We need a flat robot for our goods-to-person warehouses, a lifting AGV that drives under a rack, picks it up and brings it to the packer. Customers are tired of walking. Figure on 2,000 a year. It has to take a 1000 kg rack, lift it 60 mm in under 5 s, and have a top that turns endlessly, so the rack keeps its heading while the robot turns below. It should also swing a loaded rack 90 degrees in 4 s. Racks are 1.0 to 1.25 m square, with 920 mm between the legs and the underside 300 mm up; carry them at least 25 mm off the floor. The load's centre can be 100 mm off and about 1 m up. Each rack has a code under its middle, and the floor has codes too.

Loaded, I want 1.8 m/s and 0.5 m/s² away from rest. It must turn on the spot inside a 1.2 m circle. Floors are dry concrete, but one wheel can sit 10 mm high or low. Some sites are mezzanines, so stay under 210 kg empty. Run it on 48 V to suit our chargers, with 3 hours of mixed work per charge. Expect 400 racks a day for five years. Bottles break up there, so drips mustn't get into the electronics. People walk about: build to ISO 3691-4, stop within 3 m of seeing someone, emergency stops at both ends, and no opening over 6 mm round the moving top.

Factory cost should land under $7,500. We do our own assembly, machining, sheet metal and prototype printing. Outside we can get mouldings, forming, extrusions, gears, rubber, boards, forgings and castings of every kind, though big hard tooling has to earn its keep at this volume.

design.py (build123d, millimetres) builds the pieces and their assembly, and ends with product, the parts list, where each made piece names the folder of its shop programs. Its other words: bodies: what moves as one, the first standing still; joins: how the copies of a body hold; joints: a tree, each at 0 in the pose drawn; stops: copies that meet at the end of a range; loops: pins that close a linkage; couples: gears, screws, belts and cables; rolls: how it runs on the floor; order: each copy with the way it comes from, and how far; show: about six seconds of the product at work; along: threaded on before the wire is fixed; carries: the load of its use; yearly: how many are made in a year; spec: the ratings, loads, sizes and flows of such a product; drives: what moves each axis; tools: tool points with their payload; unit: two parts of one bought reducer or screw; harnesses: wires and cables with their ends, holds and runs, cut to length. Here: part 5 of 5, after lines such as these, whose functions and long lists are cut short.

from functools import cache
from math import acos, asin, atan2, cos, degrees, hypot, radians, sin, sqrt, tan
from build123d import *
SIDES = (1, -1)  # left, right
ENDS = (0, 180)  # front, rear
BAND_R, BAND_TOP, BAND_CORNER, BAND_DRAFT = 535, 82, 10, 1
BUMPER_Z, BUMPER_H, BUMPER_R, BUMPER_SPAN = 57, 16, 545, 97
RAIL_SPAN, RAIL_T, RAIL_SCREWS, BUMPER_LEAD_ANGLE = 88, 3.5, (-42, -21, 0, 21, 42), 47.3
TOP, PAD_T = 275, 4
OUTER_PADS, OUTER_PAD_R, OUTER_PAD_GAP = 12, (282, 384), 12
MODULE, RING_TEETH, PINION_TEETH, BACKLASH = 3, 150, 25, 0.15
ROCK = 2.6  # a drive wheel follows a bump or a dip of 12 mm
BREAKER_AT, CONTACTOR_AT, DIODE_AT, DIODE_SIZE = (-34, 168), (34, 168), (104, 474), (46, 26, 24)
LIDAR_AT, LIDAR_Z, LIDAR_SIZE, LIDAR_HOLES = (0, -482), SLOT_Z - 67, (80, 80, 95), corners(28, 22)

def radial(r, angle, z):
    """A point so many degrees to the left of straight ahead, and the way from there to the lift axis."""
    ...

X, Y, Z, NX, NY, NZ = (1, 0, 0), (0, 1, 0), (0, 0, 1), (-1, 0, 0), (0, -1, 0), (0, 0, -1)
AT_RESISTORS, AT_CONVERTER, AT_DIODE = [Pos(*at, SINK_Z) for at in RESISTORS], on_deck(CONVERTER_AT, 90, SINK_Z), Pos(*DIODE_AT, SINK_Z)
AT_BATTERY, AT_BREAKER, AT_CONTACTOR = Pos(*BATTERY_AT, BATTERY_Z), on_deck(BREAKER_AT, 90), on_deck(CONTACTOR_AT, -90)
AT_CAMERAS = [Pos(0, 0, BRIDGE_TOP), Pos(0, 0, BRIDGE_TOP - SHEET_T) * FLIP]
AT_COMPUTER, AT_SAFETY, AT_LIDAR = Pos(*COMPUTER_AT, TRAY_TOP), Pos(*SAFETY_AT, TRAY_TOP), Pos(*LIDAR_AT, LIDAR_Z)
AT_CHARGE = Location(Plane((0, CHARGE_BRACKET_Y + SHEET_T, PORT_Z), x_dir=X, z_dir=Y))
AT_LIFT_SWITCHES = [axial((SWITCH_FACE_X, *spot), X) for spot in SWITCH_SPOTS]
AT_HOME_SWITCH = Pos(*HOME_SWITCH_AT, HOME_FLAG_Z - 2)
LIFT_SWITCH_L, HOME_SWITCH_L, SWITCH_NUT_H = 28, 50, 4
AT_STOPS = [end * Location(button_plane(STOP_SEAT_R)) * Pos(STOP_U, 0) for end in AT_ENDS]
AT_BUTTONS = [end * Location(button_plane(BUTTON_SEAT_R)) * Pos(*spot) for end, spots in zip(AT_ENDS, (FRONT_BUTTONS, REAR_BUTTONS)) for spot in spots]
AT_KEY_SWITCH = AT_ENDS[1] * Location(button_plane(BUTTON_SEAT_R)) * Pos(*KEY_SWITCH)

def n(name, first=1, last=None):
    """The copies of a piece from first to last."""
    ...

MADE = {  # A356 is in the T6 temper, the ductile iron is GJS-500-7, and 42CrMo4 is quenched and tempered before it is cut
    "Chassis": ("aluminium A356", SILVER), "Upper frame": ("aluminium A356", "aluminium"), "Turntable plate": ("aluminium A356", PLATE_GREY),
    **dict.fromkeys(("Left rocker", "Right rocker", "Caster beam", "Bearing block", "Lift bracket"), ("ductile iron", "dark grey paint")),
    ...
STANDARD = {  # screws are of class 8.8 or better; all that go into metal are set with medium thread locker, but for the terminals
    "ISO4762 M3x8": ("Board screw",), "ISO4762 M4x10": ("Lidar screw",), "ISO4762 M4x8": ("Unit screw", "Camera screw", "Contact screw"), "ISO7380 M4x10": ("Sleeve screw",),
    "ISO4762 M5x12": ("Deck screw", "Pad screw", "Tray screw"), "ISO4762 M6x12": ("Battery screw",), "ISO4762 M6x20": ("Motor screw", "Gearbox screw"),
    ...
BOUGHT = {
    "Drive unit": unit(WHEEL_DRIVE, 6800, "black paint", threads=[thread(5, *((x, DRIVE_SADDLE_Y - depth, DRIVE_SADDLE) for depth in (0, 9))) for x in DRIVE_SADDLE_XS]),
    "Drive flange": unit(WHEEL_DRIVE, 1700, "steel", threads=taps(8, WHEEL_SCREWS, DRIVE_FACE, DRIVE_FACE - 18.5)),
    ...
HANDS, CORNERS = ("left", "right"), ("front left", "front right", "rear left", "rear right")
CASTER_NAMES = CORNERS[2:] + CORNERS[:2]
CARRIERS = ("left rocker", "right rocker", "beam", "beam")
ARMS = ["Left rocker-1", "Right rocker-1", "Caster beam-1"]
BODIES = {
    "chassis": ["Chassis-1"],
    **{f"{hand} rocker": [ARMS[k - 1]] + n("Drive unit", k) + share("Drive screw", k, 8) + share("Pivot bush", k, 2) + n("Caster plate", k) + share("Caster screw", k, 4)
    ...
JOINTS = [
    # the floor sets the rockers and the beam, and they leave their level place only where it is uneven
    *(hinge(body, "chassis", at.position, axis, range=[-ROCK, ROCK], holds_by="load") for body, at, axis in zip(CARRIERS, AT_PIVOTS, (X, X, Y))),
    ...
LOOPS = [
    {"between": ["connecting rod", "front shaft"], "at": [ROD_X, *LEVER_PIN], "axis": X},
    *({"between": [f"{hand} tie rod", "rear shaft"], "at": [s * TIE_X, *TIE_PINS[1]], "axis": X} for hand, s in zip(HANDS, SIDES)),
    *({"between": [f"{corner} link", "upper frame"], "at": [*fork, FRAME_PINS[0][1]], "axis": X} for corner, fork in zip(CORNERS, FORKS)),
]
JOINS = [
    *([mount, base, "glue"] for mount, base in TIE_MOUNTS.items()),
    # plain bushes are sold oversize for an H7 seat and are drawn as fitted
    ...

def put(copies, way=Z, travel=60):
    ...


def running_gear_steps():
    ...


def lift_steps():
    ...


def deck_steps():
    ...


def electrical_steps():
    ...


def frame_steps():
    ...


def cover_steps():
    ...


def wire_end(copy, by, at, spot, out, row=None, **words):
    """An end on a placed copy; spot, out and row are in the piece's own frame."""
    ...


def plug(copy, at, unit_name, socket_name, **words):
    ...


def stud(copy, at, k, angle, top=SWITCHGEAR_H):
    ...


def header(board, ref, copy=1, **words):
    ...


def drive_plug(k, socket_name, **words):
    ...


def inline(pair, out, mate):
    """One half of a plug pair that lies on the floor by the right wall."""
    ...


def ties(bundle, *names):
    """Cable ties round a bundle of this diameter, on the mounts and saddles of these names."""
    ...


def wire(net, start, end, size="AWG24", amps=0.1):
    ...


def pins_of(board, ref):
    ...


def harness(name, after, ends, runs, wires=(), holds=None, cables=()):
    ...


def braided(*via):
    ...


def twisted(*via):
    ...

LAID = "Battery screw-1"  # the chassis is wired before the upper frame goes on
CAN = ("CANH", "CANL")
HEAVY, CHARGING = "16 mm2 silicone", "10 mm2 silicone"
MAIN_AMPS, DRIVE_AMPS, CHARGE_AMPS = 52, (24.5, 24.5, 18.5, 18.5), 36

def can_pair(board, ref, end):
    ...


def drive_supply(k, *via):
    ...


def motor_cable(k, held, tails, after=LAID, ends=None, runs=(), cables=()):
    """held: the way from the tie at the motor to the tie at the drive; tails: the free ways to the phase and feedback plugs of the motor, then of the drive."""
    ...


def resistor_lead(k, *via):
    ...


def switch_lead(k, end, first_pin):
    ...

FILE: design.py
def edge_lead(k):
    return wire_end(f"Safety edge-{k}", "lead", Location(), *radial(BAND_R + 0.2, ENDS[k - 1] + BUMPER_LEAD_ANGLE, BUMPER_Z))


def edge_cable(k, to):
    return {"kind": "2x0.25 cable", "d": 3.4, "from": "edge", "to": to, "cores": [[f"EDGE{k}", "1", "1", "brown", 0.01], ["EDGES", "2", "2", "white", 0.01]]}


def fascia_ends(k, *buttons):
    return {"left lamp": header("Lamp", "J1", 2 * k - 1), "right lamp": header("Lamp", "J1", 2 * k), "stop": plug(f"Stop button-{k}", AT_STOPS[k - 1], "stop", "contacts"),
            **{name: plug(f"Push button-{copy}", AT_BUTTONS[copy - 1], "button", "contacts", keyed="label") for copy, name in enumerate(buttons, 2 * k - 1)}}


def fascia_wires(ref, upper_row, lower_row):
    """From the pins of a fascia's connector to its lamps and to the ends that are listed."""
    ends = [*(f"left lamp.{k}" for k in range(1, 5)), *upper_row.split(), *(f"right lamp.{k}" for k in range(1, 5)), *lower_row.split()]
    return [wire(net, f"plug.{pin}", end, "AWG26") for (pin, net), end in zip(pins_of("Control", ref), ends)]


def straight_through(ref, end, amps):
    return [wire(net, f"board.{pin}", f"{end}.{pin}", *(("AWG20", amps) if net in ("+24V", "GND") else ("AWG26",))) for pin, net in pins_of("Control", ref) if net not in CAN]


HARNESSES = [
    harness("Battery cable", LAID,
            {"battery": plug("Battery-1", AT_BATTERY, "battery", "load", amps=75, keyed="blue housing"),  # the contacts for 16 mm2
             "line": stud("Breaker-1", AT_BREAKER, 0, 75), "load": stud("Breaker-1", AT_BREAKER, 1, -50),
             "board": header("Power", "J1", out=Z), "data": plug("Battery-1", AT_BATTERY, "battery", "data"), "bus": header("Power", "J9")},
            [["battery", 80, "line"], ["battery", 100, [-6, 222, 142], "breaker", 155, [15, 122, 132], [55, 102, 124], "board"], ["board", 180, [66, 88, 132], [5, 108, 146], "load"],
             twisted("data", 135, [-24, 225, 155], "breaker", 150, [5, 105, 118], [40, 85, 105], "bus")],
            [["PACK", "battery.1", "line.1", f"{HEAVY} red", MAIN_AMPS], wire("GND", "battery.2", "board.1", HEAVY, MAIN_AMPS), wire("BAT", "load.1", "board.2", HEAVY, MAIN_AMPS),
             *(wire(net, f"bus.{pin}", f"data.{pin}") for pin, net in pins_of("Power", "J9"))], ties(9.8, "breaker")),
    harness("Contactor cable", LAID,
            {"board": header("Power", "J2", out=Z), "in": stud("Contactor-1", AT_CONTACTOR, 0, -50), "out": stud("Contactor-1", AT_CONTACTOR, 1, -42)},
            [["board", 115, [80, 110, 131], "in"], ["board", 140, [92, 116, 132], [66, 148, 141], "out"]],
            [wire("BAT", "board.1", "in.1", HEAVY, sum(DRIVE_AMPS[:2])), wire("BUS", "out.1", "board.2", HEAVY, sum(DRIVE_AMPS[:2]))]),
    harness("Coil lead", LAID, {"board": header("Power", "J10"), "coil": plug("Contactor-1", AT_CONTACTOR, "contactor", "coil")},
            [twisted("board", 145, [119, 102, 100], [95, 125, 106], [66, 145, 122], "coil")],
            [wire(net, f"board.{pin}", f"coil.{pin}", "AWG24", 0.15) for pin, net in pins_of("Power", "J10")]),
    harness("Converter lead", LAID, {"board": header("Power", "J7"), "converter": plug("Converter-1", AT_CONVERTER, "converter", "power")},
            [twisted("board", 95, [46, 61, 112], "bridge rear", 115, "converter")],
            [wire(net, f"board.{pin}", f"converter.{pin}", "AWG16", 3 if pin % 2 else 6) for pin, net in pins_of("Power", "J7")], ties(7.2, "bridge rear")),
    harness("Charging cable", LAID,
            {"battery": plug("Battery-1", AT_BATTERY, "battery", "charge", keyed="grey housing"), "cathode": stud("Charge diode-1", AT_DIODE, 0, 0, DIODE_SIZE[2]),
             "minus": wire_end("Charge contacts-1", "lead", AT_CHARGE, (39, -9, 11), X)},
            [["battery", 210, [234, 425, 158], [198, 464, 128], [162, 472, 88], "cathode"], ["battery", 280, [242, 422, 170], [195, 463, 166], [110, 465, 156], "minus"]],
            [["CHARGE", "battery.1", "cathode.1", f"{CHARGING} red", CHARGE_AMPS], wire("GND", "battery.2", "minus.1", CHARGING, CHARGE_AMPS)]),
    harness("Charging lead", LAID, {"plus": wire_end("Charge contacts-1", "lead", AT_CHARGE, (39, 7, 14), X), "anode": stud("Charge diode-1", AT_DIODE, 1, 180, DIODE_SIZE[2])},
            [["plus", 98, "anode"]], [["DOCK", "plus.1", "anode.1", f"{CHARGING} red", CHARGE_AMPS]]),
    drive_supply(1, 80, [114, 74, 114], "left girder", 90, [182, 106, 116]),
    drive_supply(2, 140, [50, 74, 108], [20, 108, 96], "cross rib", 120, "right girder", 90, [-185, 100, 116]),
    drive_supply(3, 170, [48, -72, 102], [10, -84, 76], "floor", 110, [-100, -52, 78], "right rib", 108, [-162, -68, 97], [-191, -84, 80], "right lane", 148, [-228, -166, 112]),
    drive_supply(4, 95, [100, -22, 110], "left rib", 110, [178, -80, 84], "left lane", 138, [235, -170, 112]),
    *(motor_cable(k, (f"{hand} motor", 134, [s * 264, 66, 172], f"{hand} post"), (*tails, [110, [s * 225, 158, 138]], [135, [s * 228, 176, 140]]))
      for k, (hand, s, tails) in enumerate(zip(HANDS, SIDES, (([58, [220, -17, 167]], [49]), ([43], [47]))), 1)),
    motor_cable(3, ("servo",), ([54], [62], [140, [-300, -178, 145]], [175, [-305, -168, 158]])),
    motor_cable(4, ("frame", 175, [172, -175, 165], "lift post"), ([70], [68], [150, [300, -148, 140]], [180, [315, -142, 148]]), "Ring screw-1",
                {"home": wire_end("Home switch-1", "lead", AT_HOME_SWITCH, (0, 0, -HOME_SWITCH_L), NZ), "inputs": drive_plug(4, "inputs", keyed="white housing")},
                [["home", 54, "frame"], ["lift post", 130, [278, -160, 138], "inputs"]], [switch_lead(4, "home", 1)]),
    resistor_lead(1, 120, [174, 220, 118]), resistor_lead(2, 120, [-225, 220, 118]),
    harness("Lift switch leads", LAID,
            {**{end: wire_end(f"Lift switch-{k}", "lead", at, (0, 0, -LIFT_SWITCH_L), NZ) for k, (end, at) in enumerate(zip(("down", "up"), AT_LIFT_SWITCHES), 1)},
             "inputs": drive_plug(3, "inputs", keyed="white housing")},
            [["down", 165, [-250, -131, 155], "inputs"], ["up", 165, [-203, -100, 138], [-245, -126, 126], "inputs"]], cables=[switch_lead(3, "down", 1), switch_lead(3, "up", 4)]),
    harness("Trunk", LAID,
            {"board": header("Control", "J1"), "power": header("Power", "J8"),
             **{f"{way} port": plug("Computer-1", AT_COMPUTER, "computer", f"{way} camera") for way in ("up", "down")},
             **{f"{way} camera": plug(f"Camera-{k}", at, "camera", "usb") for k, (way, at) in enumerate(zip(("up", "down"), AT_CAMERAS), 1)}},
            [braided("board", 160, [-40, -328, 183], [-82, -285, 178], "bracket"), ["up port", 62, "reducer"], ["down port", 65, "reducer"],
             ["reducer", 160, [-165, -238, 170], [-112, -260, 175], "bracket"],
             braided("bracket", 125, [-48, -185, 170], "breakout", 112, "bridge front", 115, [55, -45, 112], "power"),
             ["breakout", 165, [-78, -35, 158], "up camera"], ["breakout", 172, [-78, -35, 125], "down camera"]],
            straight_through("J1", "power", 0.9), {**ties(10, "bracket"), **ties(7, "reducer", "bridge front"), "breakout": {"at": [-44, -135, 163], "along": [-0.1, 0.98, -0.15]}},
            [can_pair("Control", "J1", "power"), *({"kind": "USB cable", "d": 4, "from": f"{way} port", "to": f"{way} camera", "amps": 0.4} for way in ("up", "down"))]),
    harness("Computer lead", LAID, {"board": header("Control", "J5"), "computer": plug("Computer-1", AT_COMPUTER, "computer", "power")},
            [twisted("board", 70, [-88, -380, 178], "computer")], straight_through("J5", "computer", 0.7), cables=[can_pair("Control", "J5", "computer")]),
    harness("Safety lead", LAID, {"board": header("Control", "J2", keyed="yellow housing"), "safety": plug("Safety controller-1", AT_SAFETY, "safety", "io", keyed="yellow housing")},
            [braided("board", 125, [88, -402, 181], [128, -404, 190], "safety")], straight_through("J2", "safety", 0.3), cables=[can_pair("Control", "J2", "safety")]),
    harness("Lidar lead", LAID, {"lidar": wire_end("Lidar-1", "lead", AT_LIDAR, (LIDAR_SIZE[0] / 2, 8, 38), X), "board": header("Control", "J6")},
            [["lidar", 135, [70, -458, 150], [56, -428, 186], "board"]],
            cables=[{"kind": "6x0.14 cable", "d": 4.2, "from": "lidar", "to": "board",
                     "cores": [[net, str(pin), str(pin), colour, 0.25] for (pin, net), colour in zip(pins_of("Control", "J6"), ("brown", "grey", "black", "blue", "pink", "white"))]}]),
    harness("Lidar data lead", LAID, {"lidar": wire_end("Lidar-1", "lead", AT_LIDAR, (-LIDAR_SIZE[0] / 2, 8, 38), NX), "computer": plug("Computer-1", AT_COMPUTER, "computer", "lidar")},
            [["lidar", 85, "computer"]], cables=[{"kind": "Cat6 cable", "d": 4.5, "from": "lidar", "to": "computer"}]),
    harness("Front edge lead", "Safety edge-1", {"edge": edge_lead(1), "board": header("Control", "J7")},
            [["edge", 90, "edge tie", 170, [272, -335, 115], [250, -342, 145], "tray", 183, [120, -336, 154], [85, -344, 184], "board"]], holds=ties(3.6, "edge tie", "tray"), cables=[edge_cable(1, "board")]),
    harness("Rear edge lead", "Safety edge-2", {"edge": edge_lead(2), "plug": inline("edge", Y, "Wall harness.edge")},
            [["edge", 155, [-372, 325, 58], "outrigger", 75, "plug"]], holds=ties(3.6, "outrigger"), cables=[edge_cable(2, "plug")]),
    harness("Wall harness", LAID,
            {"J4": header("Control", "J4"), "J8": header("Control", "J8"), "fascia": inline("fascia", NY, "Rear fascia harness.plug"), "edge": inline("edge", NY, "Rear edge lead.plug")},
            [braided("J4", 210, [-70, -340, 184], [-100, -324, 150], [-125, -326, 95], "brace"), twisted("J8", 190, [-92, -346, 180], [-110, -326, 150], [-130, -327, 95], "brace"),
             braided("brace", 88, "wall 1", 110, "wall 2", 100, "wall 3", 160, [-383, -109, 62], "wall 4", 130, "wall 5"),
             braided("wall 5", 75, "fascia"), twisted("wall 5", 80, "edge")],
            [wire(net, f"{ref}.{pin}", f"{end}.{pin}", "AWG26") for ref, end in (("J4", "fascia"), ("J8", "edge")) for pin, net in pins_of("Control", ref)],
            ties(6.4, "brace", *(f"wall {k}" for k in range(1, 6)))),
    harness("Front fascia harness", "@front fascia", {"plug": header("Control", "J3"), **fascia_ends(1, "start", "reset")},
            [braided("plug", 185, [22, -435, 200], [55, -490, 203], "front 3", 110, "front 4"),
             twisted("plug", 180, [0, -435, 200], [-45, -495, 203], "front 2", 128, "front 1", 305, [-310, -370, 185], [-350, -290, 160], "right lamp"),
             twisted("front 4", 115, [235, -420, 185], "start"), twisted("front 4", 150, [255, -400, 185], "reset"), twisted("front 4", 215, [280, -345, 180], "stop"),
             twisted("front 4", 300, [310, -375, 190], [350, -290, 165], "left lamp")],
            fascia_wires("J3", "stop.1 stop.2 start.1 reset.1", "stop.3 stop.4 start.2 reset.2"), {**ties(2.6, "front 1", "front 2"), **ties(5, "front 3", "front 4")}),
    harness("Rear fascia harness", "@rear fascia",
            {"plug": inline("fascia", Y, "Wall harness.fascia"), "key": plug("Key switch-1", AT_KEY_SWITCH, "button", "contacts", keyed="label"), **fascia_ends(2, "reset", "brake")},
            [braided("plug", 195, [-364, 220, 74], [-385, 272, 70], "rear wing", 180, [-375, 280, 168], [-330, 320, 186], "buttons", 175, [-245, 445, 196], "rear 4"),
             twisted("rear wing", 75, [-385, 283, 148], "left lamp"), twisted("rear wing", 165, [-360, 275, 150], [-310, 315, 152], "stop"),
             twisted("buttons", 115, [-245, 390, 175], "key"), twisted("buttons", 65, "reset"), twisted("buttons", 100, [-262, 372, 160], "brake"),
             twisted("rear 4", 110, "rear 3", 173, "rear 2", 128, "rear 1", 305, [310, 370, 185], [350, 290, 160], "right lamp")],
            fascia_wires("J4", "stop.1 stop.2 key.1 reset.1 brake.1", "stop.3 stop.4 key.2 reset.2 brake.2"),
            {**ties(3.2, "rear 1", "rear 2", "rear 3", "rear 4"), **ties(6.2, "rear wing"), "buttons": {"at": [-295, 345, 184], "along": [0.8, 0.6, 0]}}),
]


product = {
    "name": "Low-profile lifting warehouse robot",
    "yearly": 2000,
    "pieces": {
        **{name: {"folder": name.lower().replace(" ", "_"), "material": material, "finish": finish} for name, (material, finish) in MADE.items()},
        **{name: {"bought": size} for size, names in STANDARD.items() for name in names},
        **BOUGHT,
    },
    "bodies": BODIES,
    "joins": JOINS,
    "joints": JOINTS,
    "loops": LOOPS,
    "stops": [{"joint": carrier, "at": s * ROCK, "between": [arm, buffer]}
              for carrier, arm, buffers in zip(CARRIERS, ARMS, (n("Rocker stop ring", 1, 2), n("Rocker stop ring", 3, 4), n("Buffer", 1, 2))) for s, buffer in zip(SIDES, buffers)],
    "couples": [
        {"follows": "lift rotor", "drive": "lift crank", "ratio": 200, "between": ["Lift reducer input-1", "Lift reducer output-1"], "unit": True},
        {"follows": "pinion", "drive": "turntable", "ratio": -RING_TEETH / PINION_TEETH, "between": ["Pinion-1", "Slewing gear ring-1"]},
        {"follows": "turntable rotor", "drive": "pinion", "ratio": 20, "between": ["Turntable reducer input-1", "Turntable reducer output-1"], "unit": True},
    ],
    "drives": [  # motor torque x ratio x efficiency: 3.2 x 16 x 0.9; 2.4 x 200 x 0.85; 2.4 x 120 x 0.85
        *({"joint": f"{hand} wheel", "by": [f"Drive unit-{k}", f"Drive flange-{k}"], "rated": 46, "peak": 92, "speed": 1146, "brake": True}  # 2 m/s at 3060 rpm; the drives are set to 1.8 m/s and to braking at 0.75 m/s²
          for k, hand in enumerate(HANDS, 1)),
        {"joint": "lift crank", "by": ["Servo motor-1", "Servo rotor-1"], "rated": 405, "peak": 450, "speed": 90, "brake": True},  # the drive limits the current to what the reducer bears
        {"joint": "turntable", "by": ["Servo motor-2", "Servo rotor-2"], "rated": 245, "peak": 490, "speed": 150, "brake": True},
    ],
    "tools": [{"on": "Turntable plate-1", "at": [0, 0, TOP], "payload_kg": 1000}],
    "rolls": {"along": NY, "wheels": [*([f"{hand} wheel", f"Tyre-{k}"] for k, hand in enumerate(HANDS, 1)),
                                      *([f"{corner} caster", f"Caster wheels-{k}"] for k, corner in enumerate(CASTER_NAMES, 1))]},
    "carries": [{"on": n("Outer pad", 1, OUTER_PADS), "newtons": 9810}],
    "order": [{"put": ["Chassis-1"]}, put(n("Guide post", 1, 2)), *running_gear_steps(), *deck_steps(), *lift_steps(), *electrical_steps(), *frame_steps(), *cover_steps()],
    "harnesses": HARNESSES,
    "show": [{"move": {"roll": 500}, "seconds": 1.5}, {"move": {"lift crank": 180}, "seconds": 2}, {"move": {"turntable": 90}, "seconds": 1.5},
             {"move": {"roll": 0}, "seconds": 1.5}, {"move": {"lift crank": 0}, "seconds": 2}],
    "spec": {"size": [830, 1090, 275], "grams": 175000, "volts": 48},
}
